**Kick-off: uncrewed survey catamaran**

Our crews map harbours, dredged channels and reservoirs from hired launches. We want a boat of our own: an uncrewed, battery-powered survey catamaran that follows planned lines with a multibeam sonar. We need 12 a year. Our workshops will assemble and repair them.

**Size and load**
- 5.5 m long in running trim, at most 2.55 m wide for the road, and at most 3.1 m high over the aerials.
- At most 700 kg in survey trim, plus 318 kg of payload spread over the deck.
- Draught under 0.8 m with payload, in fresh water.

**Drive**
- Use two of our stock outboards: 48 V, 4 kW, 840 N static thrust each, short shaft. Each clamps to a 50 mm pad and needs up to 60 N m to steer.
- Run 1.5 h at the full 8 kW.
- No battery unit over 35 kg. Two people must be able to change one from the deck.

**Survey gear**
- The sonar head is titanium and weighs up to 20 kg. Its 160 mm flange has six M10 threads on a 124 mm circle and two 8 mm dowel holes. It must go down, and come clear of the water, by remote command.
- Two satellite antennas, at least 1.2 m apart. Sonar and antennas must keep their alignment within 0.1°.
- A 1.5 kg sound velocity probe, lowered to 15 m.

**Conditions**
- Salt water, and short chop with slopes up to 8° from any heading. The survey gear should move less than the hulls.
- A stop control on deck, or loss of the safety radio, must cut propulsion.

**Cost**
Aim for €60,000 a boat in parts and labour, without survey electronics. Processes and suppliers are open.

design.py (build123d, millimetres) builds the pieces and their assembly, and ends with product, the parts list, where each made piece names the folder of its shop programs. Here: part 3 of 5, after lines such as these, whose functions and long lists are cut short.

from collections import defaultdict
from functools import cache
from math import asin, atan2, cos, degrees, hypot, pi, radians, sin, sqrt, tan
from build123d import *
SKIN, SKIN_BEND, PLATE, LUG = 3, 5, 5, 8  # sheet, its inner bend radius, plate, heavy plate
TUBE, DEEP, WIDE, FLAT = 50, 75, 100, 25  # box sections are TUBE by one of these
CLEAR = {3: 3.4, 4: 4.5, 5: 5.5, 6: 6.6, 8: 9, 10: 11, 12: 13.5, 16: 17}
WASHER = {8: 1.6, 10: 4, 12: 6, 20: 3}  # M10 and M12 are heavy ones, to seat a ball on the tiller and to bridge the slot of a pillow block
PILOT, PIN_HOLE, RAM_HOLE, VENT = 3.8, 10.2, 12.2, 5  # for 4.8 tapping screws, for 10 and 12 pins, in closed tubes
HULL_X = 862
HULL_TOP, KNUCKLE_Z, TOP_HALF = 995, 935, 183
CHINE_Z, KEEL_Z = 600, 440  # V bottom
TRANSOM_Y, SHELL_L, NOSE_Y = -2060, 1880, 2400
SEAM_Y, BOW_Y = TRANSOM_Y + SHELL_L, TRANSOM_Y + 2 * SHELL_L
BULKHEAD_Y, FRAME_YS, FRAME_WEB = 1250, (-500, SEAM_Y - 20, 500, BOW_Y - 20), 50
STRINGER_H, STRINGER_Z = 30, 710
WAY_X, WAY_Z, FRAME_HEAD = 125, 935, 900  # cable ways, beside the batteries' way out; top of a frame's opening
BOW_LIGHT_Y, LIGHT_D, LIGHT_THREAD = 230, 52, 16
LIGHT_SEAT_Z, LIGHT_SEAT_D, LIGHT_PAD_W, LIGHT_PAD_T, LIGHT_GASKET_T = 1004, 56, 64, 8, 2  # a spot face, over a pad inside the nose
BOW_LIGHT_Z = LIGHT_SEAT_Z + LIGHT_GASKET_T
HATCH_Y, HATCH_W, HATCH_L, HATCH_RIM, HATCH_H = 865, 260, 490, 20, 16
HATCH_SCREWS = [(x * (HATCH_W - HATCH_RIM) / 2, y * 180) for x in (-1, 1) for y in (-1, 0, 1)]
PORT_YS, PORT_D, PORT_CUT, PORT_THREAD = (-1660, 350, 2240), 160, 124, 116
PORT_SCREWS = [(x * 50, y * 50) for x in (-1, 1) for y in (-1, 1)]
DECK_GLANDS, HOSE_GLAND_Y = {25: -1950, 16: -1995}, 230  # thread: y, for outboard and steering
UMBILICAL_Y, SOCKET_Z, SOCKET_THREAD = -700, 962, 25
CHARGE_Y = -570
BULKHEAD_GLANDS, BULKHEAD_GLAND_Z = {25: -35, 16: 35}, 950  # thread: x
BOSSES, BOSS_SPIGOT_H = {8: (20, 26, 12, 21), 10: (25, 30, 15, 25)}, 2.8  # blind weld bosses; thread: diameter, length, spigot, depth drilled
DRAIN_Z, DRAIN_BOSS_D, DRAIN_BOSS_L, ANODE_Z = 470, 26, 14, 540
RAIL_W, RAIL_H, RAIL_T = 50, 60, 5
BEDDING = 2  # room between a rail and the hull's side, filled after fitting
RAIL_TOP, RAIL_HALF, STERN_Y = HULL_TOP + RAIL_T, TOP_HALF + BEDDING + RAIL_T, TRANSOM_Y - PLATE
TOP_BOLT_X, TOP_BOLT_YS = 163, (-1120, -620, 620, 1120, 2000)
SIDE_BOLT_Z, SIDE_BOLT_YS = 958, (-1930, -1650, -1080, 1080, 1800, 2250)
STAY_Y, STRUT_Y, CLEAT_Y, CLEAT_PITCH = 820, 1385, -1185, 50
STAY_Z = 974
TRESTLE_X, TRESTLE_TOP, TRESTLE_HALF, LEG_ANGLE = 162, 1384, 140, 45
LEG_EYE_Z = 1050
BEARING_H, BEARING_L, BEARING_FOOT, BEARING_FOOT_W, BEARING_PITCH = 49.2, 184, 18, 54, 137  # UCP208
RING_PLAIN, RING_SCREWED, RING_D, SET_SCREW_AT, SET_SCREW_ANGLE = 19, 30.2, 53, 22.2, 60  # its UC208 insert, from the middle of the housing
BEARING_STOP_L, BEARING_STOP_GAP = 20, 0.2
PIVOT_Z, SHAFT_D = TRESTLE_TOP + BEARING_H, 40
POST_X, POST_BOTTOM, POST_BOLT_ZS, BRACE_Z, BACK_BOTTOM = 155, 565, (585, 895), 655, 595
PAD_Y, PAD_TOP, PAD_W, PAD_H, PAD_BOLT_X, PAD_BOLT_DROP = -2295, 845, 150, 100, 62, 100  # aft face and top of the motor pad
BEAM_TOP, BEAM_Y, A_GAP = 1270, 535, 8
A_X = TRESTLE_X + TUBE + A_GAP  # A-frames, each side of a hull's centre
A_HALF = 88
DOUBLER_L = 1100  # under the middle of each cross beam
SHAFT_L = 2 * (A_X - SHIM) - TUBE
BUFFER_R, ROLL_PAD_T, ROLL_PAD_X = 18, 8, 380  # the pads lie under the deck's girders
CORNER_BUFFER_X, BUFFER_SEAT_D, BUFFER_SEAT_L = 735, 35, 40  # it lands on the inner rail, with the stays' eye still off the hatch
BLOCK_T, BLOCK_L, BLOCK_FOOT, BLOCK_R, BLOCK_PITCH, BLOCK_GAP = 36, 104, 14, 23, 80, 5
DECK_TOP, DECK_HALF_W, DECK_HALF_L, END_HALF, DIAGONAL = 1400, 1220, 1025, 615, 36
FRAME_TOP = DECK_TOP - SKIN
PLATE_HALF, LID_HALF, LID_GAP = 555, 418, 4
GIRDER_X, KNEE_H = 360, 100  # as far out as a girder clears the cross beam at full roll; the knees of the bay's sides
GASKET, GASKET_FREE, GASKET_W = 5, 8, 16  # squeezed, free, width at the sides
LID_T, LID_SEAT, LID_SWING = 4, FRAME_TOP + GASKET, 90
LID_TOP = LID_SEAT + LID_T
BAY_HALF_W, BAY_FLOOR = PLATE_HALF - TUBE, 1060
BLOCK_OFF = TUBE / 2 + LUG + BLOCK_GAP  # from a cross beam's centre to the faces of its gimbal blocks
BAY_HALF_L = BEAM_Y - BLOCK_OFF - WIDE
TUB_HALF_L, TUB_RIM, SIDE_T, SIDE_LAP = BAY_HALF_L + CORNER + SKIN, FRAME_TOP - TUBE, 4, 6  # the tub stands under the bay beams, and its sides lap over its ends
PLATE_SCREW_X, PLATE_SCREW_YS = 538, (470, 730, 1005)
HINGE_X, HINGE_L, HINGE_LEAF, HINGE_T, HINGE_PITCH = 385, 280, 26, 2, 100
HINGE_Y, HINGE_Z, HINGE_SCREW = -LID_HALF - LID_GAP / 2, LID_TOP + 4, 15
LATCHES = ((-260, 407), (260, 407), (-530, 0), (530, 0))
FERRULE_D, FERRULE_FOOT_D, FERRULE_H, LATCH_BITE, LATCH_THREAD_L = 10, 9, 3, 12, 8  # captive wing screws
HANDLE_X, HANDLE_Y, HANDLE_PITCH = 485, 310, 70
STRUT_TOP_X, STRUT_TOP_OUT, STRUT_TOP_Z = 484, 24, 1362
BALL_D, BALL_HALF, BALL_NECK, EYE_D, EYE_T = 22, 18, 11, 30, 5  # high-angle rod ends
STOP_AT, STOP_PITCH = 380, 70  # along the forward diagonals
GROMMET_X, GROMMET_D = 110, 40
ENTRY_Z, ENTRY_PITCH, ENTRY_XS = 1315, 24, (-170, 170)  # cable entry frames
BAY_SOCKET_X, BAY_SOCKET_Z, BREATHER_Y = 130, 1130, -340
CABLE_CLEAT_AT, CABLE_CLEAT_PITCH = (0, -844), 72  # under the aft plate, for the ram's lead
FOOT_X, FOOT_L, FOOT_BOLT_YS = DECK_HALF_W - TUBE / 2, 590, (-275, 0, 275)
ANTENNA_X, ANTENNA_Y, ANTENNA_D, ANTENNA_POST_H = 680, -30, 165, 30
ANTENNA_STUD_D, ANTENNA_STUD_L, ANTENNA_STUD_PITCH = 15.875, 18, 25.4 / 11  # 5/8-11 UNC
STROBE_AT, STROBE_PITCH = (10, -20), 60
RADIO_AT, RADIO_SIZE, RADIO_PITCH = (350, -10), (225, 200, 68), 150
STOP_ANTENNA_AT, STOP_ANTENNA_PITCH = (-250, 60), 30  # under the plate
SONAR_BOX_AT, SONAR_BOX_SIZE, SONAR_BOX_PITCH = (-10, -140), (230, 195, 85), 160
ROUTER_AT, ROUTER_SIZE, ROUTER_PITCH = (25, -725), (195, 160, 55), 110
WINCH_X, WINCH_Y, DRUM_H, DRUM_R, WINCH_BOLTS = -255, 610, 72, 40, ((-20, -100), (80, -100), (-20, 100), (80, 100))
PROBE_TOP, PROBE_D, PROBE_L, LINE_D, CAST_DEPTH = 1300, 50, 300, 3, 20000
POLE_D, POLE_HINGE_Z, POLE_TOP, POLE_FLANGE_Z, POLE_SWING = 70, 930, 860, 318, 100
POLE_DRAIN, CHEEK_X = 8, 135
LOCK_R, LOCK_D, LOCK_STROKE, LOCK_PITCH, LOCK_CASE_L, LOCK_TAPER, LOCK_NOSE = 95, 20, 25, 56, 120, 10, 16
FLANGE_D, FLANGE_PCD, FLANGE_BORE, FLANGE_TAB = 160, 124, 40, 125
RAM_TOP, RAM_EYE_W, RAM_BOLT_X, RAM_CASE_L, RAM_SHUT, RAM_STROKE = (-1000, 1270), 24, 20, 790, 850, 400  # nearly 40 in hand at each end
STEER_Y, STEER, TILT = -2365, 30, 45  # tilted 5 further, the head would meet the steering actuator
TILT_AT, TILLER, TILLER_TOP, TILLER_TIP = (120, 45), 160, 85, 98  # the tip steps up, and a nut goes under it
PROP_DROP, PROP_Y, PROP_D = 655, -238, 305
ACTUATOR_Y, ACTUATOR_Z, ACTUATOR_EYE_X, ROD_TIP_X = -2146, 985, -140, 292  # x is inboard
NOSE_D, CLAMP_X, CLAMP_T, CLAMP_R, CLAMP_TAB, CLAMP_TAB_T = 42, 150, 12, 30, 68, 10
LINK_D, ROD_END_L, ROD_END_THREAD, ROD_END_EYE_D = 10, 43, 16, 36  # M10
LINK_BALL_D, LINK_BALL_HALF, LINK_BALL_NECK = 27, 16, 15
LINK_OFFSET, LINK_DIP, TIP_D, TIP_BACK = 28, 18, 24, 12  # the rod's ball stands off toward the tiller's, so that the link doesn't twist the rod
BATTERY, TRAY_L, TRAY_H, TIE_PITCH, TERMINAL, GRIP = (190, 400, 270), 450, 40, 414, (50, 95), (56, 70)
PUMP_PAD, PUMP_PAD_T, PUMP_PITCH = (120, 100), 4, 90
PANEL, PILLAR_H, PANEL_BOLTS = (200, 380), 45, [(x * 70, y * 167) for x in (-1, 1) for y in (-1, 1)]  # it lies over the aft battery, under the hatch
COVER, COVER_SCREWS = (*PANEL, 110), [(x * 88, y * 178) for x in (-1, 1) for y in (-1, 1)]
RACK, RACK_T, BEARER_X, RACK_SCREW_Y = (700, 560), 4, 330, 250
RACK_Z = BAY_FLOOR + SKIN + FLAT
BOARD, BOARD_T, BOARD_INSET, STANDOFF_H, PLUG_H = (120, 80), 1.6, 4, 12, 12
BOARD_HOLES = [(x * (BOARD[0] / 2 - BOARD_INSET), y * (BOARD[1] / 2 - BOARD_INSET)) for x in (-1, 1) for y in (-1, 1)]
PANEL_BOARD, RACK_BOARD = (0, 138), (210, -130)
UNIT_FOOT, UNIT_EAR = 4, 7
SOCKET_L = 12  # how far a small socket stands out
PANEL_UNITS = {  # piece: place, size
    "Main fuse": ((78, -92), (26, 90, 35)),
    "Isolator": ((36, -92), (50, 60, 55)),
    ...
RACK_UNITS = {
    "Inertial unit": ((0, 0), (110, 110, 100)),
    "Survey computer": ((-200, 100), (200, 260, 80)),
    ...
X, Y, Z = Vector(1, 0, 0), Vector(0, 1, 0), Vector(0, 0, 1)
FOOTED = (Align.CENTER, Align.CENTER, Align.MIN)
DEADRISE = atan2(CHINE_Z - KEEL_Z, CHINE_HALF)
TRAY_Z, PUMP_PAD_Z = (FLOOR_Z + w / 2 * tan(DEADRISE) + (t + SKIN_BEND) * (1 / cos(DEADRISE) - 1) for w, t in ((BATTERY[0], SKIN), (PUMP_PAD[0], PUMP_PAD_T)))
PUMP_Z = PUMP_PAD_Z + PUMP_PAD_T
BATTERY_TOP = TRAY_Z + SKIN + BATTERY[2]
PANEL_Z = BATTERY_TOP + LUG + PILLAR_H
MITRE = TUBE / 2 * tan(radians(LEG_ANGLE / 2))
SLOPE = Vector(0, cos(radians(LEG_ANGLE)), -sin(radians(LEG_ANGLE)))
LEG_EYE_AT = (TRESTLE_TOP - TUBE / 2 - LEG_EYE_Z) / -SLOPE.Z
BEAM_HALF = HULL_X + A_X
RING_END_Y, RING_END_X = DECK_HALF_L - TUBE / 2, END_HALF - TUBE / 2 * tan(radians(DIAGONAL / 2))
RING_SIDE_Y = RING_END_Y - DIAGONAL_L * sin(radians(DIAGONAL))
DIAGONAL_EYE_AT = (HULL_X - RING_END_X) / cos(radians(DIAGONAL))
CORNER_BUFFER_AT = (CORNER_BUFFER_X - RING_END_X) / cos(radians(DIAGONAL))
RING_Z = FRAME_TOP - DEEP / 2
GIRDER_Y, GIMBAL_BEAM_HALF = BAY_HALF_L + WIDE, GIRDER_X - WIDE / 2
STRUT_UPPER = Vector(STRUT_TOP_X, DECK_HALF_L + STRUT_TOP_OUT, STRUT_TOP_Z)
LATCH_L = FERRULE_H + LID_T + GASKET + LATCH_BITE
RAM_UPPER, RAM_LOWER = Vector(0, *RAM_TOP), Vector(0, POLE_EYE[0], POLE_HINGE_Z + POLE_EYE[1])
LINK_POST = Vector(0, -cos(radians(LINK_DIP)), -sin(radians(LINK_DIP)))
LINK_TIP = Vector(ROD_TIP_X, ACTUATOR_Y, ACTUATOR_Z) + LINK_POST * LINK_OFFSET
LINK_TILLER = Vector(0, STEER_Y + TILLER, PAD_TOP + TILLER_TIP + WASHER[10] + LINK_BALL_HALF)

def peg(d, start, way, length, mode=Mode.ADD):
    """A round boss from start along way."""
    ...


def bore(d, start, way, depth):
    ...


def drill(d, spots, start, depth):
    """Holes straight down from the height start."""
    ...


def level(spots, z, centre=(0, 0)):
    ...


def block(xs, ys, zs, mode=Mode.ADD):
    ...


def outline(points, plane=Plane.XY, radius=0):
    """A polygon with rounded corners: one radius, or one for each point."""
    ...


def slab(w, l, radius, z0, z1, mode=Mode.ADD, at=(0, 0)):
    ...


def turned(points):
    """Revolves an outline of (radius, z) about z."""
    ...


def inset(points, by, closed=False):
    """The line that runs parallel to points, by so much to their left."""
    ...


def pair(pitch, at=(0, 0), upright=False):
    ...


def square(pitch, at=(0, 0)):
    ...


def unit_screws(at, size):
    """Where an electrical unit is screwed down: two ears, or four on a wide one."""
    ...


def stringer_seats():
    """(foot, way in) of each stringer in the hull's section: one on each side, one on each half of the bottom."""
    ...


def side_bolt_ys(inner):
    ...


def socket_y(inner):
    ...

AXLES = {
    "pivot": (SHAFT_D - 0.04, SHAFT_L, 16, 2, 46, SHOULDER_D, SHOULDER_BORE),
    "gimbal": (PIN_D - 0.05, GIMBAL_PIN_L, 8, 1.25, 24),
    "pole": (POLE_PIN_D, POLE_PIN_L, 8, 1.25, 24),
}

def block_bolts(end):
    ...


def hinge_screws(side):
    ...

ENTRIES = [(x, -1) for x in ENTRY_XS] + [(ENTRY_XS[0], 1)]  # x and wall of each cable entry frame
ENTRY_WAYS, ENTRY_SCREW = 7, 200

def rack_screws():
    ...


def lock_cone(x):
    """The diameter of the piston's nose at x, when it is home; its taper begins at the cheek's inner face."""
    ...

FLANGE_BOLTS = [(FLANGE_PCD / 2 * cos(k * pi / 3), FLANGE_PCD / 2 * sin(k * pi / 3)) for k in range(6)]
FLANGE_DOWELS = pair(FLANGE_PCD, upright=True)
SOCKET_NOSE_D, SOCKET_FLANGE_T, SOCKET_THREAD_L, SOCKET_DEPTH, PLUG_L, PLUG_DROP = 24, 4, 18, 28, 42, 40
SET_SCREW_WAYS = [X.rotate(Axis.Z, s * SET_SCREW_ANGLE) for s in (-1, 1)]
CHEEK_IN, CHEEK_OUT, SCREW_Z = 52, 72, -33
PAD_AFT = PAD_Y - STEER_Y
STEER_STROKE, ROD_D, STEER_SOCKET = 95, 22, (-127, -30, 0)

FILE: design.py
@cache
def make_steering_case():
    """Along x, which is inboard from the hull's centre; the motor lies aft of the screw."""
    with BuildPart() as p:
        peg(50, (-100, 0, 0), X, 240)
        peg(NOSE_D, (140, 0, 0), X, 38)
        peg(42, (-100, -22, 0), X, 85)
        with BuildSketch(Plane.YZ.offset(-118)):
            with Locations((-9, 0)):
                SlotOverall(72, 52)
        extrude(amount=26)
        block((ACTUATOR_EYE_X - 12, -118), (-12, 12), (-9.7, 9.7))
        drill(PIN_HOLE, [(ACTUATOR_EYE_X, 0)], 10, 20)
        bore(30, (-84, 0, 0), X, 2 * STEER_STROKE + 30)
        bore(ROD_D + 0.1, (178, 0, 0), -X, 60)
        peg(12, STEER_SOCKET, X, 9)
    return p.part


@cache
def make_steering_rod():  # the key that keeps it from turning in the case is left out
    seat = LINK_OFFSET - LINK_BALL_HALF
    with BuildPart() as p:
        peg(ROD_D, (STEER_STROKE - 84, 0, 0), X, ROD_TIP_X - STEER_STROKE + 84)
        peg(29.9, (STEER_STROKE - 84, 0, 0), X, 30)
        peg(TIP_D, (ROD_TIP_X, 0, -seat), Z, seat + TIP_BACK)
        drill(PIN_HOLE, [(ROD_TIP_X, 0)], TIP_BACK, seat + TIP_BACK)
    return p.part


RAM_SOCKET = (170, -60, 28 + SOCKET_L)


@cache
def make_ram_case():  # along x from its eye; the motor hangs below
    with BuildPart() as p:
        peg(28, (0, 0, -RAM_EYE_W / 2), Z, RAM_EYE_W)
        block((0, 60), (-12, 12), (-RAM_EYE_W / 2, RAM_EYE_W / 2))
        with BuildSketch(Plane.YZ.offset(55)):
            with Locations((-30, 0)):
                SlotOverall(124, 64)
        extrude(amount=50)
        peg(56, (105, -60, 0), X, 130)
        peg(50, (105, 0, 0), X, RAM_CASE_L - 105)
        peg(14, (RAM_SOCKET[0], RAM_SOCKET[1], 0), Z, RAM_SOCKET[2])
        bore(40, (RAM_CASE_L - 80 - RAM_STROKE, 0, 0), X, RAM_STROKE + 20)
        bore(30.1, (RAM_CASE_L, 0, 0), -X, 60)
        drill(RAM_HOLE, [(0, 0)], RAM_EYE_W / 2, RAM_EYE_W)
    return p.part


@cache
def make_ram_rod():
    tip = RAM_SHUT + RAM_STROKE - RAM_CASE_L + 60
    with BuildPart() as p:
        peg(28, (0, 0, -RAM_EYE_W / 2), Z, RAM_EYE_W)
        block((0, 45), (-9, 9), (-RAM_EYE_W / 2, RAM_EYE_W / 2))
        peg(30, (40, 0, 0), X, tip - 40)
        peg(39.9, (tip, 0, 0), X, 20)
        drill(RAM_HOLE, [(0, 0)], RAM_EYE_W / 2, RAM_EYE_W)
    return p.part

@cache
def make_lock_case():
    with BuildPart() as p:
        slab(44, LOCK_PITCH + 18, 8, 0, 6)
        peg(40, (0, 0, 0), Z, LOCK_CASE_L)
        peg(14, (0, 0, LOCK_CASE_L), Z, SOCKET_L)
        bore(LOCK_D + 0.1, (0, 0, 0), Z, 20)
        bore(24, (0, 0, 20), Z, LOCK_STROKE + 15)
        drill(CLEAR[6], pair(LOCK_PITCH, upright=True), 6, 6)
    return p.part


@cache
def make_lock_piston():  # z = 0 at the cheek's outer face
    r = lock_cone(CHEEK_X) / 2
    with BuildPart() as p:
        turned([(0, -LUG - LOCK_NOSE), (lock_cone(CHEEK_X - LOCK_NOSE) / 2, -LUG - LOCK_NOSE), (r, -LUG), (r, 20), (11.95, 20), (11.95, 35), (0, 35)])
    return p.part


WINCH_SOCKET = (115 + SOCKET_L, BEAM_Y - WINCH_Y, 50)


@cache
def make_winch_case():  # origin on the deck under the drum
    side = [(-135, 0), (-135, 72), (-20, 148), (70, 148), (130, 100), (130, 0)]
    with BuildPart() as p:
        extrude(outline(side, Plane.YZ.offset(-62)), amount=177, dir=X)
        fillet(p.edges().filter_by_position(Axis.Z, 1, 200), 10)
        peg(136, (-62, 0, DRUM_H), -X, 44)
        fillet(p.edges().group_by(Axis.X)[0], 14)
        bore(120, (-45, 0, DRUM_H), X, 90)
        bore(20.1, (-60, 0, DRUM_H), X, 120)
        block((-45, 45), (0, 131), (DRUM_H, DRUM_H + 56), Mode.SUBTRACT)
        drill(8, WINCH_BOLTS, 16, 16)
        peg(14, (WINCH_SOCKET[0] - SOCKET_L, *WINCH_SOCKET[1:]), X, SOCKET_L)
        for offset, mode in ((0, Mode.SUBTRACT), (-1.5, Mode.ADD)):  # the seam of the end cover
            extrude(outline(inset(side, offset, closed=True), Plane.YZ.offset(96), [0, 10, 10, 10, 10, 0] if offset else 0), amount=2, dir=X, mode=mode)
        slope = Vector(0, side[2][0] - side[1][0], side[2][1] - side[1][1]).normalized()
        with Locations(Plane(origin=Vector(-15, *side[1]) + slope * 30, x_dir=X, z_dir=X.cross(slope))):  # the line counter's display
            Box(80, 48, 8)
            with Locations((0, 0, 3)):
                Box(60, 22, 1, align=FOOTED, mode=Mode.SUBTRACT)
                with GridLocations(70, 38, 2, 2):
                    Cylinder(2.5, 2.5, align=FOOTED)
    return p.part


@cache
def make_winch_drum():
    side = [(0, 58), (10, 58), (10, 44.8), (56, 44.8), (56, 41), (DRUM_R, 41)]
    with BuildPart() as p:
        turned(side + [(r, -z) for r, z in reversed(side)])
    return p.part


@cache
def make_probe():  # hangs from z = 0
    r = PROBE_D / 2
    with BuildPart() as p:
        turned([(0, 0), (5, 0), (5, -20), (r, -40), (r, 15 - PROBE_L), (r - 10, -PROBE_L), (0, -PROBE_L)])
        bore(28, (-r, 0, 45 - PROBE_L), X, PROBE_D)
    return p.part


# ---- Bought survey and radio gear
@cache
def make_sonar_head():  # top at z = 0
    with BuildPart() as p:
        peg(FLANGE_D, (0, 0, 0), -Z, 24)
        slab(108, 240, 20, -118, -24, at=(0, -50))  # projector
        slab(276, 109, 20, -128, -24, at=(0, 120))  # receiver
        fillet(p.faces().sort_by(Axis.Z)[0].edges(), 8)
        drill(10, FLANGE_BOLTS, 0, 22)
        drill(8, FLANGE_DOWELS, 0, 12)
        peg(22, (0, 0, 0), Z, 20)  # socket
    return p.part


@cache
def make_antenna():
    r = ANTENNA_D / 2
    with BuildPart() as p:
        with BuildSketch(Plane.XZ):
            with BuildLine():
                rim = Polyline((0, 52), (0, 0), (16, 0), (24, 16), (r - 4, 28), (r, 32), (r, 38))
                Spline(rim @ 1, (r - 14, 47), (0, 52), tangents=(Y, -X))
            make_face()
        revolve(axis=Axis.Z)
        bore(ANTENNA_STUD_D, (0, 0, 0), Z, ANTENNA_STUD_L + 3)
        peg(12, (48, 0, 26), -Z, 14)  # TNC socket
    return p.part


@cache
def make_strobe():
    with BuildPart() as p:
        turned([(0, 0), (56, 0), (56, 22), (52, 24), *[(r, 28 + 11 * k + z) for k in range(6) for r, z in ((51, 0), (53, 5))], (50, 96), (44, 102), (0, 104)])
        drill(6, pair(STROBE_PITCH), 14, 14)
    return p.part


def cased(size, radius, pitch, sockets, socket_d):
    """A moulded case, tapped from below, with sockets on its aft face."""
    w, l, h = size
    slab(w, l, radius, 0, h)
    for x, z in sockets:
        peg(socket_d, (x, -l / 2, z), -Y, 14)
    drill(6, square(pitch), 14, 14)


RADIO_SOCKETS, RADIO_VENT_X = [(x, 30) for x in (-45, 0, 45)], 80
SONAR_BOX_SOCKETS = [(x, z) for z in (26, 58) for x in (-80, -40, 0, 40, 80)]
ROUTER_SOCKET, ROD_LEAN = (-ROUTER_SIZE[0] / 2, 30, 25), 31


@cache
def make_radio():
    w, l, h = RADIO_SIZE
    with BuildPart() as p:
        cased(RADIO_SIZE, 22, RADIO_PITCH, RADIO_SOCKETS, 26)
        peg(20, (RADIO_VENT_X, -l / 2, RADIO_SOCKETS[0][1]), -Y, 6)  # the cap of its vent
        fillet(p.edges().group_by(Axis.Z)[-1], 10)
        for s in (-1, 1):
            way = Vector(s * sin(radians(ROD_LEAN)), 0, cos(radians(ROD_LEAN)))
            root = Vector(s * 82, l / 2 - 16, h - 16)
            peg(16, root, way, 45)
            peg(21, root + way * 40, way, 298)
    return p.part


@cache
def make_sonar_box():
    w, l, h = SONAR_BOX_SIZE
    with BuildPart() as p:
        cased(SONAR_BOX_SIZE, 10, SONAR_BOX_PITCH, SONAR_BOX_SOCKETS, 18)
        fillet(p.edges().group_by(Axis.Z)[-1], 5)
        slab(w - 36, l - 60, 5, h - 1, h, Mode.SUBTRACT, (0, 10))
        peg(9, (-20, -l / 2, 42), -Y, 16)  # stub antenna
        peg(8, (-20, -l / 2 - 11, 42), Z, 72)
    return p.part


@cache
def make_router():
    w, l, h = ROUTER_SIZE
    with BuildPart() as p:
        cased(ROUTER_SIZE, 36, ROUTER_PITCH, [(32, 16), (56, 16)], 12)
        fillet(p.edges().group_by(Axis.Z)[-1], 18)
        peg(16, ROUTER_SOCKET, -X, 14)
    return p.part


@cache
def make_whip():
    with BuildPart() as p:
        turned([(0, -7), (6, -7), (6, 24), (3, 34), (2.2, 335), (0, 337)])
    return p.part


STOP_ANTENNA_SOCKET = (0, -25 - SOCKET_L, 8)


@cache
def make_stop_antenna():
    with BuildPart() as p:
        turned([(0, 0), (25, 0), (25, 16), (7, 20), (6, 78), (0, 80)])
        peg(10, STOP_ANTENNA_SOCKET, Y, SOCKET_L + 2)
        drill(6, pair(STOP_ANTENNA_PITCH), 14, 14)
    return p.part


@cache
def make_stop_button():
    with BuildPart() as p:
        slab(84, 52, 5, 0, UNIT_FOOT)
        slab(56, 52, 5, 0, 34)
        turned([(0, 34), (11, 34), (11, 44), (20, 46), (20, 52), (14, 57), (0, 58)])
        drill(CLEAR[4], pair(STOP_PITCH), UNIT_FOOT, UNIT_FOOT)
        peg(12, (0, 26, 18), Y, SOCKET_L)
    return p.part


@cache
def make_hinge_leaf(side):
    """Half a piano hinge about x; side is -1 on the deck, +1 on the lid, which stands higher by its gasket."""
    seat, count = (LID_TOP if side > 0 else DECK_TOP) - HINGE_Z, 9
    knuckle = HINGE_L / count
    with BuildPart() as p:
        block((-HINGE_L / 2, HINGE_L / 2), (side * 5, side * HINGE_LEAF), (seat, seat + HINGE_T))
        for k in range(side > 0, count, 2):
            x0, x1 = k * knuckle - HINGE_L / 2 + 0.15, (k + 1) * knuckle - HINGE_L / 2 - 0.15
            peg(7.6, (x0, 0, 0), X, x1 - x0)
            block((x0, x1), (side * 2, side * 6), (seat, -1.5))
        peg(3, (0.15 - HINGE_L / 2, 0, 0), X, HINGE_L - 0.3) if side < 0 else bore(3.1, (-HINGE_L / 2, 0, 0), X, HINGE_L)
        drill(CLEAR[4], [(k * HINGE_PITCH, side * HINGE_SCREW) for k in (-1, 0, 1)], seat + HINGE_T, HINGE_T)
    return p.part


@cache
def make_lid_latch():  # z = 0 on its ferrule, whose lip keeps the thread from passing
    end, neck = LATCH_L, LATCH_L - LATCH_THREAD_L
    with BuildPart() as p:
        turned([(0, -end), (3, -end), (3, -neck), (2.25, -neck), (2.25, 0), (10, 0), (10, 4), (0, 4)])
        extrude(outline([(-16, 4), (16, 4), (34, 10), (34, 20), (-34, 20), (-34, 10)], Plane.XZ, 3), amount=6, both=True)
    return p.part


@cache
def make_latch_ferrule():  # z = 0 on the lid; its foot stands on the frame when the gasket is squeezed enough
    r, foot = (FERRULE_D + 0.04) / 2, FERRULE_FOOT_D / 2
    with BuildPart() as p:
        turned([(3.2, -LID_T - GASKET), (foot, -LID_T - GASKET), (foot, -LID_T), (r, -LID_T), (r, 0), (8, 0), (8, FERRULE_H), (2.3, FERRULE_H), (2.3, 0), (3.2, 0)])
    return p.part


@cache
def make_lid_handle():
    half = HANDLE_PITCH / 2
    with BuildPart() as p:
        with BuildLine() as path:
            FilletPolyline((0, -half, 0), (0, -half, 42), (0, half, 42), (0, half, 0), radius=20)
        with BuildSketch():
            with Locations((0, -half)):
                Circle(6)
        sweep(path=path.line)
        drill(6, pair(HANDLE_PITCH, upright=True), 14, 14)
    return p.part


# ---- Where each copy stands, on which body, and how it gets there
places, bodies, joins = defaultdict(list), defaultdict(list, carrier=[]), []
joints, loops, stops, couples, springs, drives, cables = [], [], [], [], [], [], []
# Each screw in a tapped hole goes in with threadlocker, which also keeps the steel off the aluminium; no join lists it
# The anodes' bolts go in dry, and their seats are masked from the paint, so that hull and pole are bonded to them
SIDES = {"port": -1, "starboard": 1}
ENDS = {"aft": -1, "fore": 1}


def at(point, z=Z, x=None):
    return Location(Plane(origin=Vector(point), z_dir=Vector(z), x_dir=None if x is None else Vector(x)))


def upright(y, z=0):
    """For a plate that stands across the boat, its front face at y."""
    return at((0, y, z), -Y, X)


def lengthwise(x, y=0, z=0):
    """For a plate that stands along the boat, its port face at x."""
    return at((x, y, z), X, Y)


def xyz(v):
    return [round(c, 4) + 0.0 for c in Vector(v)]


def join(how, first, *others):
    joins.extend([first, other, how] for other in others)


class Stage:
    """A sub-assembly: its steps in order. Spots are given in frame."""

    def __init__(self, name, body, frame=Location()):
        self.name, self.body, self.frame, self.steps = name, body, frame, []

    def sub(self, name, body=None, frame=Location()):
        return Stage(f"{self.name} {name}", body or self.body, self.frame * frame)

    def point(self, p):
        return (self.frame * Pos(Vector(p))).position

    def copy(self, piece, spot, body=None):
        places[piece].append(self.frame * spot)
        name = f"{piece}-{len(places[piece])}"
        bodies[body or self.body].append(name)
        return name

    def step(self, names, *moves):
        """moves lead from the place outward."""
        moves = [self.point(m) - self.frame.position for m in moves]
        way = {"from": xyz(moves[0].normalized()), "travel": round(moves[0].length)} if len(moves) == 1 else {"path": [xyz(m) for m in moves]}
        self.steps.append({"put": names, **(way if self.steps else {})})

    def put(self, piece, spot, *moves, weld=(), body=None):
        name = self.copy(piece, spot, body)
        self.step([name], *(moves or [Z * 100]))
        join("weld", name, *weld)  # MIG; TIG on tubes
        return name

    def fit(self, piece, points, way, travel=60, x=None, body=None):
        """Copies that stand at points with their z along way, and come from there (with a negative travel, from behind)."""
        names = [self.copy(piece, at(p, way, x), body) for p in points]
        self.step(names, Vector(way) * travel)
        return names

    def bolt(self, piece, nut, points, way, grip, x=None):
        """Through bolts with their nuts."""
        names = self.fit(piece, points, way, grip + 40, x)
        self.fit(nut, [Vector(p) - way * grip for p in points], -way, 30)
        return names

    def bosses(self, plate, points, way, piece="Weld boss"):
        """Weld bosses behind a plate; points lie on its back, and way leads through it."""
        for name in self.fit(piece, [Vector(p) + way * BOSS_SPIGOT_H for p in points], way, -30):
            join("weld", name, plate)

    def gland_boss(self, thread, plate, point, way):
        self.put("Small gland boss" if thread == 16 else "Large gland boss", at(point, way), way * -30, weld=[plate])

    def rivet_nuts(self, d, wall, points, way, travel=60):
        for name in self.fit(f"Rivet nut M{d}", points, way, travel):
            join("crimp", name, wall)

    def through(self, piece, thread, point, way, wall, *nut_way):
        """A fitting through a wall, with its lock nut behind."""
        name = self.put(piece, at(point, way), way * 50)
        self.put(f"Gland nut M{thread}", at(Vector(point) - way * wall, -way), way * -30, *nut_way)
        return name

    def take(self, group, *moves):
        self.steps.append({"group": group.name, "steps": group.steps})
        first = len(self.steps) == 1
        self.step([f"@{group.name}"], *moves)
        if first:
            self.steps[-1] = {"put": [f"@{group.name}"]}


def joint(name, kind, on, moves, point, axis, span=None, **more):
    joints.append({"name": name, "type": kind, "on": on, "moves": moves, "at": xyz(point), "axis": xyz(axis), **({"range": span} if span else {}), **more})


def deck_with_bosses(shell, piece, y0, y1, inboard):
    group = shell.sub(piece.lower())
    deck = group.put(piece, Location())
    group.bosses(deck, [(s * TOP_BOLT_X, y, HULL_TOP - SKIN) for s in (-1, 1) for y in TOP_BOLT_YS if y0 < y < y1], Z)
    for s in (-1, 1):
        group.bosses(deck, [(s * (TOP_HALF - SKIN), y, SIDE_BOLT_Z) for y in side_bolt_ys(s == inboard) if y0 < y < y1], s * X)
        group.bosses(deck, [(s * (TOP_HALF - SKIN), y, STAY_Z) for y in (-STAY_Y, STAY_Y) if y0 < y < y1], s * X, "Eye boss")
    for thread, y in DECK_GLANDS.items():
        if y0 < y < y1:
            group.gland_boss(thread, deck, (0, y, HULL_TOP - SKIN), Z)
    shell.take(group, Z * 200)
    return deck


def shell_section(group, end):
    """A folded section with its battery tray, bulkhead and ring frames; the stringers are threaded through these last. Gives the frames by their y."""
    y0 = TRANSOM_Y if end < 0 else SEAM_Y
    shell = group.put("Hull shell", Pos(0, y0, 0))
    tray = group.sub("tray", frame=Pos(0, end * HATCH_Y, TRAY_Z))
    pan = tray.put("Battery tray", Location())
    tray.bosses(pan, level(pair(TIE_PITCH, upright=True), 0), Z)
    group.take(tray, Z * 600)
    join("weld", pan, shell)
    wall, y = group.sub("bulkhead"), end * BULKHEAD_Y
    bulkhead = wall.put("Aft bulkhead" if end < 0 else "Fore bulkhead", upright(y))
    if end < 0:
        for thread, x in BULKHEAD_GLANDS.items():
            wall.gland_boss(thread, bulkhead, (x, y - SKIN, BULKHEAD_GLAND_Z), Y)
    else:
        wall.gland_boss(16, bulkhead, (WAY_X, y, WAY_Z), -Y)
    group.take(wall, Y * end * 900)
    join("weld", bulkhead, shell)
    frames = {y: bulkhead}
    for y in FRAME_YS:
        if y0 < y < y0 + SHELL_L:
            frames[y] = group.put("Ring frame", upright(y), Y * (-750 if 0 < y < BULKHEAD_Y else 400), weld=[shell])
    for foot, way in stringer_seats():  # the bulkhead's notches are welded shut round them
        foot, way = Vector(foot.X, y0, foot.Y), Vector(way.X, 0, way.Y)
        group.put("Stringer", at(foot + way * (STRINGER_H / 2), way, Y), Y * (SHELL_L + 50), weld=[shell, bulkhead])
    if end > 0:
        group.put("Pump pad", Pos(0, PORT_YS[1], PUMP_PAD_Z), Z * 600, weld=[shell])
    return shell, frames


def weld_hull(hull, side, inboard):
    """Gives the deck that lies at each y, and the frames."""
    shell = hull.sub("shell")
    aft, aft_frames = shell_section(shell, -1)
    section = shell.sub("fore section")
    fore, fore_frames = shell_section(section, 1)
    shell.take(section, Y * 200)
    join("weld", fore, aft)
    shell.put("Keel", lengthwise(-PLATE / 2, 0, KEEL_Z + (SKIN + SKIN_BEND) * (1 / cos(DEADRISE) - 1)), Z * -100, weld=[aft, fore])
    stern = shell.sub("transom")
    transom = stern.put("Transom", upright(TRANSOM_Y))
    stern.bosses(transom, [(s * POST_X, TRANSOM_Y, z) for s in (-1, 1) for z in POST_BOLT_ZS] + [(0, TRANSOM_Y, ANODE_Z)], -Y)
    stern.put("Drain boss", at((0, STERN_Y, DRAIN_Z), -Y), Y * 40, weld=[transom])
    shell.take(stern, Y * -100)
    join("weld", transom, aft)
    right = shell.put("Right bow bottom", Location(), Z * -100, weld=[fore])
    left = shell.put("Left bow bottom", Location(), X * -100, weld=[fore, right])
    sides = [shell.put("Right bow side", Location(), X * 200, weld=[fore, right]), shell.put("Left bow side", Location(), X * -200, weld=[fore, left])]
    aft_deck = deck_with_bosses(shell, f"{side.capitalize()} aft deck", TRANSOM_Y, SEAM_Y, inboard)
    join("weld", aft_deck, aft, transom, aft_frames[-BULKHEAD_Y])
    fore_deck = deck_with_bosses(shell, "Fore deck", SEAM_Y, NOSE_Y, inboard)
    join("weld", fore_deck, fore, aft_deck, fore_frames[BULKHEAD_Y], *sides)
    wall = shell.put("Nose bulkhead", Pos(0, NOSE_Y, 0), Y * 100, weld=[fore_deck, left, right, *sides])
    shell.put("Nose", Pos(0, NOSE_Y + PLATE, 0), Y * 100, weld=[wall])
    hull.take(shell, Z * 100)
    return (lambda y: aft_deck if y < SEAM_Y else fore_deck), {**aft_frames, **fore_frames}


def a_frame(stage, leg, top, x, half, z, feet):
    """Two legs and their top tube, whose middle lies at the height z."""
    legs = [stage.put(leg, at((x, e * (half - MITRE), z), e * X, (0, e * SLOPE.Y, SLOPE.Z)), Z * 500, weld=feet) for e in (-1, 1)]
    return legs, stage.put(top, lengthwise(x, MITRE - half, z), Z * 100, weld=legs)


def rail_name(side, inner, part="rail"):
    return f"{side.capitalize()} {'inner' if inner else 'outer'} {part}"


def weld_stern_bracket(hull, side, inboard):
    bracket = hull.sub("stern bracket")
    tube_y, arm_z = STERN_Y - TUBE / 2, PAD_TOP - TUBE / 2
    stern = bracket.put("Stern tube", at((-inboard * RAIL_HALF, tube_y, RAIL_TOP - RAIL_H / 2), Z, inboard * X))
    arms, posts = [], []
    for s in (-1, 1):
        rail = bracket.put(rail_name(side, s == inboard, "stern rail"), Location(), Y * 100, weld=[stern])
        bracket.put("Gusset", at((s * (RAIL_HALF - RAIL_W), STERN_Y, HULL_TOP + PLATE * (s > 0)), -s * Z, -s * X), Z * 50, weld=[stern, rail])
        post = bracket.put("Stern post", at((s * POST_X, tube_y, POST_BOTTOM), Y, Z), Z * -100, weld=[stern])
        posts.append(post)
        arms.append(bracket.put("Stern arm", at((s * POST_X, STERN_Y - TUBE, arm_z), s * Z, -Y), Y * -100, weld=[post]))
        bracket.put("Stern brace", at((s * POST_X, STERN_Y - TUBE, BRACE_Z), X, (0, -1, 1)), X * s * 100, weld=[post, arms[-1]])
    bracket.put("Stern plate", upright(STERN_Y), Y * 100, weld=[stern, *posts])
    cross = bracket.put("Motor tube", at((-POST_X, PAD_Y + TUBE / 2, arm_z), -Z, X), Y * -100, weld=arms)
    bracket.put("Motor pad", at((0, PAD_Y + TUBE / 2, PAD_TOP - TUBE), Y, -Z), Y * -100, weld=[cross])
    for z in (ACTUATOR_Z - 10 - PLATE, ACTUATOR_Z + 10):
        bracket.put("Actuator lug", at((inboard * ACTUATOR_EYE_X, ACTUATOR_Y, z + PLATE * (inboard < 0)), inboard * Z, inboard * X), Y * -250, weld=[stern])
    hull.take(bracket, Z * 500)
    for piece in ("Short spacer", "Bolt M8x65"):
        hull.fit(piece, [(s * POST_X, STERN_Y - TUBE, z) for s in (-1, 1) for z in POST_BOLT_ZS], -Y, 300)
    for s in (-1, 1):
        join("press", *hull.fit("Tube plug", [(s * RAIL_HALF, tube_y, RAIL_TOP - RAIL_H / 2)], s * X, x=Y), stern)
    hull.rivet_nuts(6, stern, [(inboard * CLAMP_X, tube_y, RAIL_TOP)], Z)


def weld_saddle(hull, side, inboard):
    """The trestle on its two rails, and all that bolts through the rails."""
    saddle, tops, legs, rails = hull.sub("saddle"), [], [], {}
    for s in (-1, 1):
        half = saddle.sub(f"side {s + 1}")
        rails[s] = half.put(rail_name(side, s == inboard), Location())
        pair_of_legs, top = a_frame(half, "Trestle leg", "Trestle top", s * TRESTLE_X, TRESTLE_HALF, TRESTLE_TOP - TUBE / 2, [rails[s]])
        legs.append(pair_of_legs)
        tops.append(top)
        saddle.take(half, X * s * 100)
        if s < 0:
            tie = saddle.put("Trestle tie", at((TUBE / 2 - TRESTLE_X, 0, TRESTLE_TOP - TUBE / 2), -Y, X), Z * 100)
    join("weld", tie, *tops)
    for s, top in zip((-1, 1), tops):
        for spot in pair(BEARING_L + 2 * BEARING_STOP_GAP + BEARING_STOP_L, (s * TRESTLE_X, 0), True):
            saddle.put("Bearing stop", Pos(*spot, TRESTLE_TOP), weld=[top])
    hull.take(saddle, Z * 500)
    hull.fit("Flange bolt M8x20", [(s * TOP_BOLT_X, y, RAIL_TOP) for s in (-1, 1) for y in TOP_BOLT_YS], Z)
    for s in (-1, 1):
        bedding = hull.copy("Inner bedding" if s == inboard else "Outer bedding", Pos(s * (TOP_HALF + BEDDING / 2), 0, 0))
        hull.steps.append({"put": [bedding], "in_place": "poured"})
        join("glue", bedding, rails[s])
        hull.fit("Flange bolt M8x20", [(s * RAIL_HALF, y, SIDE_BOLT_Z) for y in SIDE_BOLT_YS + (() if s == inboard else (-STRUT_Y, STRUT_Y))], s * X)
        hull.fit("Short eye bolt", [(s * RAIL_HALF, e * STAY_Y, STAY_Z) for e in (-1, 1)], s * X, x=Z)
        for e in (-1, 1):
            hull.fit("Short spacer", [leg_eye(s, e) + X * (s + e) * TUBE / 2], e * X)
        hull.bolt("Eye bolt", "Lock nut M8", [leg_eye(s, e) for e in (-1, 1)], -s * X, TUBE, Z)
    hull.fit("Cleat", [(-inboard * RAIL_HALF, CLEAT_Y, SIDE_BOLT_Z)], -inboard * X, x=Y)
    hull.fit("Cap screw M8x30", [(-inboard * (RAIL_HALF + 10), CLEAT_Y + y, SIDE_BOLT_Z) for y, _ in pair(CLEAT_PITCH)], -inboard * X)
    return legs


def leg_eye(s, end):
    return Vector(s * (TRESTLE_X - TUBE / 2), end * (TRESTLE_HALF - MITRE + LEG_EYE_AT * SLOPE.Y), LEG_EYE_Z)


def mount_units(stage, units, top, board_at, thickness):
    """Electrical units and a controller board on a plate whose upper face is at top."""
    plate = stage.steps[0]["put"][0]
    for name in stage.fit("Standoff", level(BOARD_HOLES, top - thickness, board_at), Z):
        join("press", name, plate)
    stage.put("Controller board", Pos(*board_at, top - thickness + STANDOFF_H))
    stage.fit("Screw M3x6", level(BOARD_HOLES, top - thickness + STANDOFF_H + BOARD_T, board_at), Z)
    for piece, (spot, size) in units.items():
        stage.put(piece, Pos(*spot, top), Z * 150)
    stage.fit("Screw M4x8", level([spot for unit in units.values() for spot in unit_screws(*unit)], top + UNIT_FOOT), Z, 150)


PANEL_FRAME = Pos(0, -HATCH_Y, PANEL_Z)


def battery_post(end, pole):
    """The foot of a post of the aft (-1) or fore (+1) battery, and the way its lead leaves."""
    return Vector(pole * TERMINAL[0], end * HATCH_Y - pole * TERMINAL[1], BATTERY_TOP), Y if end == pole == -1 else -Y


def fit_power_panel(hull):
    """It lifts out through the hatch on the slack of its leads."""
    seats = level(PANEL_BOLTS, BATTERY_TOP + LUG, (0, -HATCH_Y))
    hull.fit("Pillar", seats, Z, 300)
    panel = hull.sub("power panel", frame=PANEL_FRAME)
    panel.put("Power panel", Location())
    mount_units(panel, PANEL_UNITS, PLATE, PANEL_BOARD, PLATE)
    hull.take(panel, Z * 300)
    hull.fit("Bolt M8x16", level(PANEL_BOLTS, PANEL_Z + PLATE, (0, -HATCH_Y)), Z, 300)
    hull.put("Power cover", PANEL_FRAME * Pos(0, 0, PLATE), Z * 300)
    hull.fit("Screw M4x10", level(COVER_SCREWS, PANEL_Z + PLATE + 6, (0, -HATCH_Y)), Z, 300)


def fit_out_hull(hull, inboard, deck_at, frames):
    """Hatches, ports and the sockets that pass a rail are bedded in polyurethane sealant; the bow light seals on its gasket."""
    up, (_, mid_port, fore_port) = Z * 400, PORT_YS
    for y, opening in zip(FRAME_YS, (-HATCH_Y + 150, -HATCH_Y + 150, mid_port, fore_port)):
        way = Y if opening > y else -Y
        for x, _ in pair(2 * WAY_X)[y > BULKHEAD_Y:]:
            grommet = hull.put("Grommet", at((x, y - SKIN * (opening < y), WAY_Z), way), way * 60, Vector(-x, 0, -120), Y * (opening - y) - way * 60, up)
            join("snap", grommet, frames[y])
    for thread, x in BULKHEAD_GLANDS.items():
        hull.put(f"Gland M{thread}", at((x, -BULKHEAD_Y, BULKHEAD_GLAND_Z), Y), Y * 340, up)
    hull.put("Gland M16", at((WAY_X, BULKHEAD_Y - SKIN, WAY_Z), -Y), Y * -300, X * -WAY_X, up)
    for thread, y in DECK_GLANDS.items():
        hull.fit(f"Gland M{thread}", [(0, y, HULL_TOP)], Z)
    hull.through("Gland M32", 32, (0, HOSE_GLAND_Y, HULL_TOP), Z, SKIN, Y * (mid_port - HOSE_GLAND_Y), Z * 150)
    for s, piece in ((inboard, "Umbilical socket"), (-inboard, "Charge socket")):
        y = socket_y(s == inboard)
        socket = hull.through(piece, SOCKET_THREAD, (s * RAIL_HALF, y, SOCKET_Z), s * X, RAIL_T + BEDDING + SKIN, Vector(-s * 150, 0, -30), Y * (-HATCH_Y - y), up)
        join("glue", socket, deck_at(y))
    hull.fit("Charge cap", [(-inboard * (RAIL_HALF + SOCKET_FLANGE_T), CHARGE_Y, SOCKET_Z)], -inboard * X)
    hull.put("Bilge pump", Pos(0, mid_port, PUMP_Z), Z * 600)
    hull.fit("Screw M4x8", level(pair(PUMP_PITCH), PUMP_Z + UNIT_FOOT, (0, mid_port)), Z, 600)
    floor = TRAY_Z + SKIN
    for end in (-1, 1):
        y = end * HATCH_Y
        ties = pair(TIE_PITCH, (0, y), True)
        hull.fit("Tie rod", level(ties, floor - 15 + TIE_ROD_L), Z, 550)
        battery = hull.put("Battery", Pos(0, y, floor), Z * 550)
        hull.fit("Rod sleeve", level(ties, floor), Z, 550)  # soft, they take up the tolerance of the battery's case
        hull.put("Battery bar", Pos(0, y, BATTERY_TOP), Z * 300)
        hull.fit("Lock nut M8", level(ties, BATTERY_TOP + LUG), Z, 300)
        for pole, piece in ((1, "Terminal fuse"), (-1, "Post clamp")):
            foot, way = battery_post(end, pole)
            join("clamp", hull.put(piece, at(foot, Z, way.cross(Z)), Z * 300), battery)
        if end < 0:
            fit_power_panel(hull)
        join("glue", hull.put("Hatch frame", Pos(0, y, HULL_TOP)), deck_at(y))
        hull.fit("Tapping screw", level(HATCH_SCREWS, HULL_TOP + 5, (0, y)), Z)
        hull.put("Hatch lid", Pos(0, y, HULL_TOP))
    hull.fit("Light gasket", [(0, NOSE_Y + PLATE + BOW_LIGHT_Y, LIGHT_SEAT_Z)], Z)
    hull.fit("Bow light", [(0, NOSE_Y + PLATE + BOW_LIGHT_Y, BOW_LIGHT_Z)], Z)  # its tail is picked up through the hand hole, and plugged at the port
    for y in PORT_YS:
        join("glue", hull.put("Port ring", Pos(0, y, HULL_TOP)), deck_at(y))
        hull.fit("Tapping screw", level(PORT_SCREWS, HULL_TOP + 3, (0, y)), Z)
        hull.put("Port lid", Pos(0, y, HULL_TOP))
    hull.fit("Drain plug", [(0, STERN_Y, DRAIN_Z)], -Y)
    hull.fit("Anode", [(0, STERN_Y, ANODE_Z)], -Y)
    hull.fit("Bolt M8x25", [(0, STERN_Y - 8, ANODE_Z)], -Y)


TIE_ROD_L = 310


def fit_pivot(hull):
    for s in (-1, 1):
        x = s * TRESTLE_X
        hull.step([hull.copy("Pillow block", at((x, 0, TRESTLE_TOP), Z, Y)), hull.copy("Bearing ring", at((x, 0, PIVOT_Z), -s * X, Z), "carrier")], Z * 100)
        hull.fit("Bearing spacer", level(pair(BEARING_PITCH, (x, 0), True), TRESTLE_TOP - TUBE), -Z)
        hull.fit("Washer M12", level(pair(BEARING_PITCH, (x, 0), True), TRESTLE_TOP + BEARING_FOOT), Z)
        hull.bolt("Bolt M12x90", "Lock nut M12", level(pair(BEARING_PITCH, (x, 0), True), TRESTLE_TOP + BEARING_FOOT + WASHER[12]), Z, WASHER[12] + BEARING_FOOT + TUBE)
    hull.put("Pivot shaft", at((-SHAFT_L / 2, 0, PIVOT_Z), X), X * (SHAFT_L + 20), body="carrier")
    for s in (-1, 1):
        for way in SET_SCREW_WAYS:
            way = Vector(0, way.Y, way.X)
            hull.fit("Set screw", [Vector(s * (TRESTLE_X - SET_SCREW_AT), 0, PIVOT_Z) + way * (AXLES["pivot"][0] / 2 + 8)], way, body="carrier")
        hull.fit("Thrust collar", [(s * (TRESTLE_X + RING_PLAIN), 0, PIVOT_Z)], s * X, body="carrier")


BALL_RANGE = {"tilt": [-35, 35], "lean": [-35, 35], "turn": [-45, 45]}

def fit_drive(hull, side, inboard):
    """Steering actuator, outboard and the link between them."""
    swivel, leg, screw, rod, link = (f"{side} {part}" for part in ("swivel", "leg", "propeller", "steering rod", "steering link"))
    actuator = hull.sub("steering actuator", frame=Pos(0, ACTUATOR_Y, ACTUATOR_Z))
    case, ram = actuator.copy("Steering actuator", at((0, 0, 0), inboard * Z, inboard * X)), actuator.copy("Steering rod", at((0, 0, 0), -LINK_POST, inboard * X), rod)
    actuator.step([case, ram], Z)
    actuator.put("Actuator clamp", lengthwise(inboard * CLAMP_X - CLAMP_T / 2), X * inboard * 200)
    hull.take(actuator, Y * -300)
    hull.bolt("Pin bolt M10x50", "Lock nut M10", [(inboard * ACTUATOR_EYE_X, ACTUATOR_Y, RAIL_TOP)], Z, 20 + 2 * PLATE)
    hull.fit("Cap screw M6x25", [(inboard * CLAMP_X, STERN_Y - TUBE / 2, RAIL_TOP + CLAMP_TAB_T)], Z)

    home = Pos(0, STEER_Y, PAD_TOP)
    clamp, tube, shaft = hull.copy("Outboard clamp", home), hull.copy("Outboard swivel", home, swivel), hull.copy("Outboard leg", home, leg)
    propeller = hull.copy("Propeller", home * at((0, PROP_Y, -PROP_DROP), -Y, Z), screw)
    screws = [hull.copy("Outboard clamp screw", home * at((s * PAD_BOLT_X, PAD_AFT + TUBE, SCREW_Z), Y, s * X)) for s in (-1, 1)]
    hull.step([clamp, tube, shaft, propeller, *screws, hull.copy("Outboard cover", home, leg), hull.copy("Outboard band", home, leg)], Z * 70, Y * -400)
    for piece in ("Short spacer", "Bolt M8x65"):
        hull.fit(piece, level(pair(2 * PAD_BOLT_X, (0, PAD_Y + TUBE)), PAD_TOP - PAD_BOLT_DROP), Y, 80)

    tip, tiller = Vector(inboard * LINK_TIP.X, LINK_TIP.Y, LINK_TIP.Z), LINK_TILLER
    way = (tiller - tip).normalized()
    hull.fit("Washer M10", [raised(tiller, PAD_TOP + TILLER_TIP)], Z, body=leg)
    bar = hull.sub("link", link)
    bar.put("Link rod", at(tip + way * (ROD_END_L - ROD_END_THREAD), way))
    for point, out, axis, body in ((tip, -way, LINK_POST, rod), (tiller, way, Z, leg)):
        bar.put("Thin nut M10", at(point - out * ROD_END_L, -out), out * 40)
        bar.step([bar.copy("Rod end", at(point, axis - way * axis.dot(way), -out)), bar.copy("Rod end ball", at(point, axis), body)], out * 40)
    hull.take(bar, Vector(inboard, -0.4, 0) * 400)
    hull.fit("Pin bolt M10x70", [tip + LINK_POST * LINK_BALL_HALF], LINK_POST, 100, body=rod)
    hull.fit("Lock nut M10", [tip - LINK_POST * (LINK_OFFSET + TIP_BACK)], -LINK_POST, 30, body=rod)
    hull.put("Lock nut M10", at(raised(tiller, PAD_TOP + TILLER_TOP), -Z), X * inboard * 60, body=leg)  # held in a spanner while its bolt is screwed down
    hull.fit("Pin bolt M10x65", [tiller + Z * LINK_BALL_HALF], Z, 100, body=leg)

    joint(f"{side} tilt", "hinge", hull.body, swivel, hull.point(home.position + Vector(0, *TILT_AT)), -X, [0, TILT], holds_by=[clamp, tube])
    joint(f"{side} steering", "hinge", swivel, leg, hull.point(home.position), Z, [-STEER, STEER], after={f"{side} tilt": 0})
    joint(f"{side} propeller", "hinge", leg, screw, hull.point(home.position + Vector(0, PROP_Y, -PROP_DROP)), Y)
    joint(f"{side} steering rod", "slide", hull.body, rod, hull.point((inboard * CLAMP_X, ACTUATOR_Y, ACTUATOR_Z)), X, [-STEER_STROKE, STEER_STROKE], after={f"{side} tilt": 0})
    joint(f"{side} link", "ball", rod, link, hull.point(tip), way, BALL_RANGE)
    loops.append({"type": "ball", "between": [link, leg], "at": xyz(hull.point(tiller)), "axis": xyz(Z)})
    stops.extend({"joint": f"{side} tilt", "at": angle, "between": [tube, clamp]} for angle in (0, TILT))
    drives.append({"joint": f"{side} propeller", "by": [shaft, propeller], "rated": 25, "peak": 32, "speed": 7800})
    drives.append({"joint": f"{side} steering", "by": [case, ram], "rated": 85, "peak": 100, "speed": 10, "brake": True})  # 750 N at the worse lock; no brake, the screw locks itself


def weld_carrier():
    frame = Stage("carrier frame", "carrier")
    z = BEAM_TOP - DEEP / 2
    beams = {-1: frame.put("Cross beam", at((BEAM_HALF, -BEAM_Y, z), Z, -X))}
    sides = {}
    for s in (-1, 1):
        for x, piece, half in ((BEAM_HALF, "Outer beam", BEAM_Y), (HULL_X - A_X, "Inner beam", BEAM_Y - TUBE / 2)):
            sides[s * x] = frame.put(piece, at((s * x, s * half, z), Z, -s * Y), Y * 100, weld=[beams[-1]])
    beams[1] = frame.put("Cross beam", Pos(-BEAM_HALF, BEAM_Y, z), Y * 100, weld=list(sides.values()))
    for x, beam in sides.items():
        _, top = a_frame(frame, "Hanger leg", "Hanger top", x, A_HALF, PIVOT_Z, [beam])
        frame.put("Crush sleeve", Pos(x - TUBE / 2, 0, PIVOT_Z), X * 80, weld=[top])  # in weld chamfers, dressed flush
    for e, beam in beams.items():
        frame.put("Beam doubler", at(((DEEP - DOUBLER_L) / 2, e * BEAM_Y, BEAM_TOP - 1.5 * DEEP), -Y, X), Z * -100, weld=[beam])
        core = frame.put("Post core", at((0, e * BEAM_Y, BEAM_TOP), Y, Z), weld=[beam])
        for y in (-TUBE / 2, TUBE / 2 + LUG):
            frame.put("Gimbal post", upright(e * BEAM_Y + y, PIVOT_Z), Z * 300, weld=[beam, core])
    pads, buffers = {}, {}
    for e, beam in beams.items():
        for s in (-1, 1):
            pads[s] = frame.put("Roll pad", Pos(s * ROLL_PAD_X, e * BEAM_Y, BEAM_TOP))
            join("glue", pads[s], beam)
            seats = level(pair(2 * TRESTLE_X, (s * HULL_X, e * BEAM_Y)), BEAM_TOP - DEEP)
            frame.rivet_nuts(6, beam, seats, -Z)
            buffers[s, e] = frame.fit("Buffer", seats, -Z)
        frame.bolt("Long eye bolt", "Lock nut M8", level(pair(2 * HULL_X, (0, e * BEAM_Y)), BEAM_TOP - DEEP), -Z, DEEP, X)
    return frame, pads, buffers


def on_diagonal(s, end, run):
    """The point so far along a diagonal's middle, the way along it, and the way out."""
    way = Vector(s * cos(radians(DIAGONAL)), -end * sin(radians(DIAGONAL)), 0)
    return Vector(s * RING_END_X, end * RING_END_Y, RING_Z) + way * run, way, Z.cross(way) * (s * end)


def corner_seat(s, end):
    return on_diagonal(s, end, CORNER_BUFFER_AT)[0] - Z * DEEP / 2


def weld_deck():
    frame = Stage("deck frame", "deck")
    ends = {-1: frame.put("Aft end tube", at((RING_END_X, -RING_END_Y, RING_Z), Z, -X))}
    stringers = {s: frame.put("Deck stringer", at((s * (PLATE_HALF - TUBE / 2), s * (DECK_HALF_L - TUBE), FRAME_TOP - FLAT / 2), Z, -s * Y), weld=[ends[-1]]) for s in (-1, 1)}
    ends[1] = frame.put("Fore end tube", Pos(-RING_END_X, RING_END_Y, RING_Z), weld=list(stringers.values()))
    fore_diagonals = {}
    for s in (-1, 1):
        diagonals = []
        for name, e in ENDS.items():
            start, way, _ = on_diagonal(s, e, 0)
            diagonals.append(frame.put(f"{name.capitalize()} diagonal", at(start, s * e * Z, way), weld=[ends[e]]))
            frame.put("Buffer seat", at(corner_seat(s, e), -Z), Z * -50, weld=diagonals[-1:])
        fore_diagonals[s] = diagonals[-1]
        frame.put("Side tube", at((s * FOOT_X, s * RING_SIDE_Y, RING_Z), Z, -s * Y), weld=diagonals)
    beams, z = {}, FRAME_TOP - TUBE / 2
    for name, e in ENDS.items():
        beams[e] = frame.put(f"{name.capitalize()} bay beam", at((-e * BAY_HALF_W, e * (BAY_HALF_L + WIDE / 2), z), Z, e * X), weld=list(stringers.values()))
        girders = {s: frame.put("Deck girder", at((s * GIRDER_X, e * GIRDER_Y, z), Z, e * Y), weld=[beams[e], ends[e]]) for s in (-1, 1)}
        frame.put("Gimbal beam", at((-e * GIMBAL_BEAM_HALF, e * (BEAM_Y + BLOCK_OFF + TUBE / 2), z), Z, e * X), weld=list(girders.values()))
        for s in (-1, 1):
            x = s * (STRUT_TOP_X - BALL_HALF - WASHER[8] - LUG / 2) - e * LUG / 2
            frame.put("Strut lug", at((x, e * STRUT_UPPER.Y, STRUT_TOP_Z), e * X, e * Y), Y * e * 50, weld=[ends[e]])
    bay = frame.sub("bay")
    tub = bay.put("Bay tub", Location())
    bearers = {s: bay.put("Rack bearer", at((s * BEARER_X, 12 - BAY_HALF_L, RACK_Z - FLAT / 2), Z, Y), Z * 400, weld=[tub]) for s in (-1, 1)}
    cheeks = [bay.put(piece, lengthwise(x, 0, POLE_HINGE_Z), Z * -100, weld=[tub]) for piece, x in (("Plain cheek", -CHEEK_X - LUG), ("Lock cheek", CHEEK_X))]
    frame.take(bay, Z * -200)
    join("weld", tub, *beams.values())
    for s in (-1, 1):
        frame.put("Bay side", lengthwise(s * (BAY_HALF_W + SIDE_T / 2) - SIDE_T / 2), X * s * 100, weld=[tub, stringers[s], *beams.values()])
    for s in (-1, 1):  # after coating
        frame.rivet_nuts(6, ends[s], level(pair(2 * PLATE_SCREW_X, (0, s * PLATE_SCREW_YS[-1])), FRAME_TOP), Z)
        frame.rivet_nuts(6, stringers[s], level([LATCHES[2 + (s > 0)], *[(s * PLATE_SCREW_X, e * y) for e in (-1, 1) for y in PLATE_SCREW_YS[:-1]]], FRAME_TOP), Z)
        frame.rivet_nuts(6, bearers[s], level(pair(2 * RACK_SCREW_Y, (s * BEARER_X, 0), True), RACK_Z), Z, 400)
        middle, way, out = on_diagonal(s, 1, STOP_AT)
        frame.rivet_nuts(4, fore_diagonals[s], [middle + out * TUBE / 2 + way * x for x, _ in pair(STOP_PITCH)], out)
    frame.rivet_nuts(4, beams[-1], level(hinge_screws(-1), FRAME_TOP), Z)
    frame.rivet_nuts(6, beams[1], level(LATCHES[:2], FRAME_TOP), Z)
    for x, e in ENTRIES:
        frame.rivet_nuts(4, tub, level(pair(ENTRY_SCREW, (x, e * TUB_HALF_L)), ENTRY_Z), e * Y)
    return frame, girders, cheeks


def fit_out_deck(deck):
    for s in (-1, 1):
        deck.through("Umbilical socket", SOCKET_THREAD, (s * BAY_SOCKET_X, -TUB_HALF_L, BAY_SOCKET_Z), -Y, SKIN, Y * 80, Z * 400)
        deck.fit("Buffer", [corner_seat(s, e) - Z * BUFFER_SEAT_L for e in (-1, 1)], -Z)
        for e in (-1, 1):
            deck.fit("Eye spacer", [on_diagonal(s, e, DIAGONAL_EYE_AT)[0] - Z * s * e * DEEP / 2], -s * e * Z, 90)
        eyes = [on_diagonal(s, e, DIAGONAL_EYE_AT)[0] - Z * DEEP / 2 for e in (-1, 1)]
        deck.fit("Washer M12", [eye + Z * DEEP for eye in eyes], Z)
        deck.bolt("Deck eye bolt", "Lock nut M12", eyes, -Z, DEEP + WASHER[12], X)
        middle, way, out = on_diagonal(s, 1, STOP_AT)
        deck.fit("Stop button", [middle + out * TUBE / 2], out, x=way * s)
        deck.fit("Screw M4x16", [middle + out * (TUBE / 2 + UNIT_FOOT) + way * x for x, _ in pair(STOP_PITCH)], out)
    deck.through("Breather drain", 20, (0, BREATHER_Y, BAY_FLOOR), -Z, SKIN, Z * 400)
    for x, e in ENTRIES:
        deck.fit("Entry frame", [(x, e * TUB_HALF_L, ENTRY_Z)], e * Y, x=X)
        deck.fit("Screw M4x20", [(x + off, e * (TUB_HALF_L + 8), ENTRY_Z) for off, _ in pair(ENTRY_SCREW)], e * Y)
    rack = deck.sub("rack", frame=Pos(0, 0, RACK_Z))
    rack.put("Rack plate", Location())
    mount_units(rack, RACK_UNITS, RACK_T, RACK_BOARD, RACK_T)
    deck.take(rack, Z * 400)
    deck.fit("Screw M6x16", level(rack_screws(), RACK_Z + RACK_T), Z, 400)

    for name, e in ENDS.items():
        plate = deck.put(f"{name.capitalize()} plate", Pos(0, 0, FRAME_TOP))
        deck.fit("Screw M6x16", [(s * PLATE_SCREW_X, e * y, DECK_TOP) for s in (-1, 1) for y in PLATE_SCREW_YS], Z)
        for grommet in deck.fit("Grommet", level(pair(2 * GROMMET_X, (0, -BEAM_Y)) if e < 0 else [(-GROMMET_X, BEAM_Y)], DECK_TOP), Z):
            join("snap", grommet, plate)
        for s in (-1, 1):
            bearing = deck.sub(f"{name} bearing {s + 1}")
            face = at((0, e * BEAM_Y + s * BLOCK_OFF, PIVOT_Z), s * Y, -s * X)
            join("press", bearing.put("Gimbal block", face), bearing.put("Gimbal bush", face, Y * -s * 60))
            deck.take(bearing, Z * 100)
        deck.fit("Short spacer", level(block_bolts(e), FRAME_TOP - TUBE), -Z)
        deck.fit("Washer M8", level(block_bolts(e), DECK_TOP + BLOCK_FOOT), Z)
        deck.fit("Cap screw M8x80", level(block_bolts(e), DECK_TOP + BLOCK_FOOT + WASHER[8]), Z, 120)
    deck.put("Cable cleat", Pos(*CABLE_CLEAT_AT, FRAME_TOP), Z * -60)
    deck.fit("Screw M6x16", level(pair(CABLE_CLEAT_PITCH, CABLE_CLEAT_AT), DECK_TOP), Z)

    deck.fit("Long spacer", level(pair(2 * RAM_BOLT_X, (0, -RING_END_Y)), FRAME_TOP - DEEP), -Z, 90)
    deck.put("Ram bracket", Pos(RAM_UPPER), Z * -100)
    deck.fit("Bolt M8x90", level(pair(2 * RAM_BOLT_X, (0, -RING_END_Y)), DECK_TOP), Z, 120)


def fit_router(deck):
    unit = [deck.copy("Router", Pos(*ROUTER_AT, DECK_TOP))]
    for x, lean in WHIPS:
        way = Vector(sin(radians(lean)), 0, cos(radians(lean)))
        unit.append(deck.copy("Whip", at((ROUTER_AT[0] + x, ROUTER_AT[1] - ROUTER_SIZE[1] / 2 - 20, DECK_TOP + 16), way, Y)))
    deck.step(unit, Z * 100)
    deck.fit("Screw M6x12", level(square(ROUTER_PITCH, ROUTER_AT), FRAME_TOP), -Z, 1400)


WHIPS = ((32, -35), (56, 11))  # socket and lean
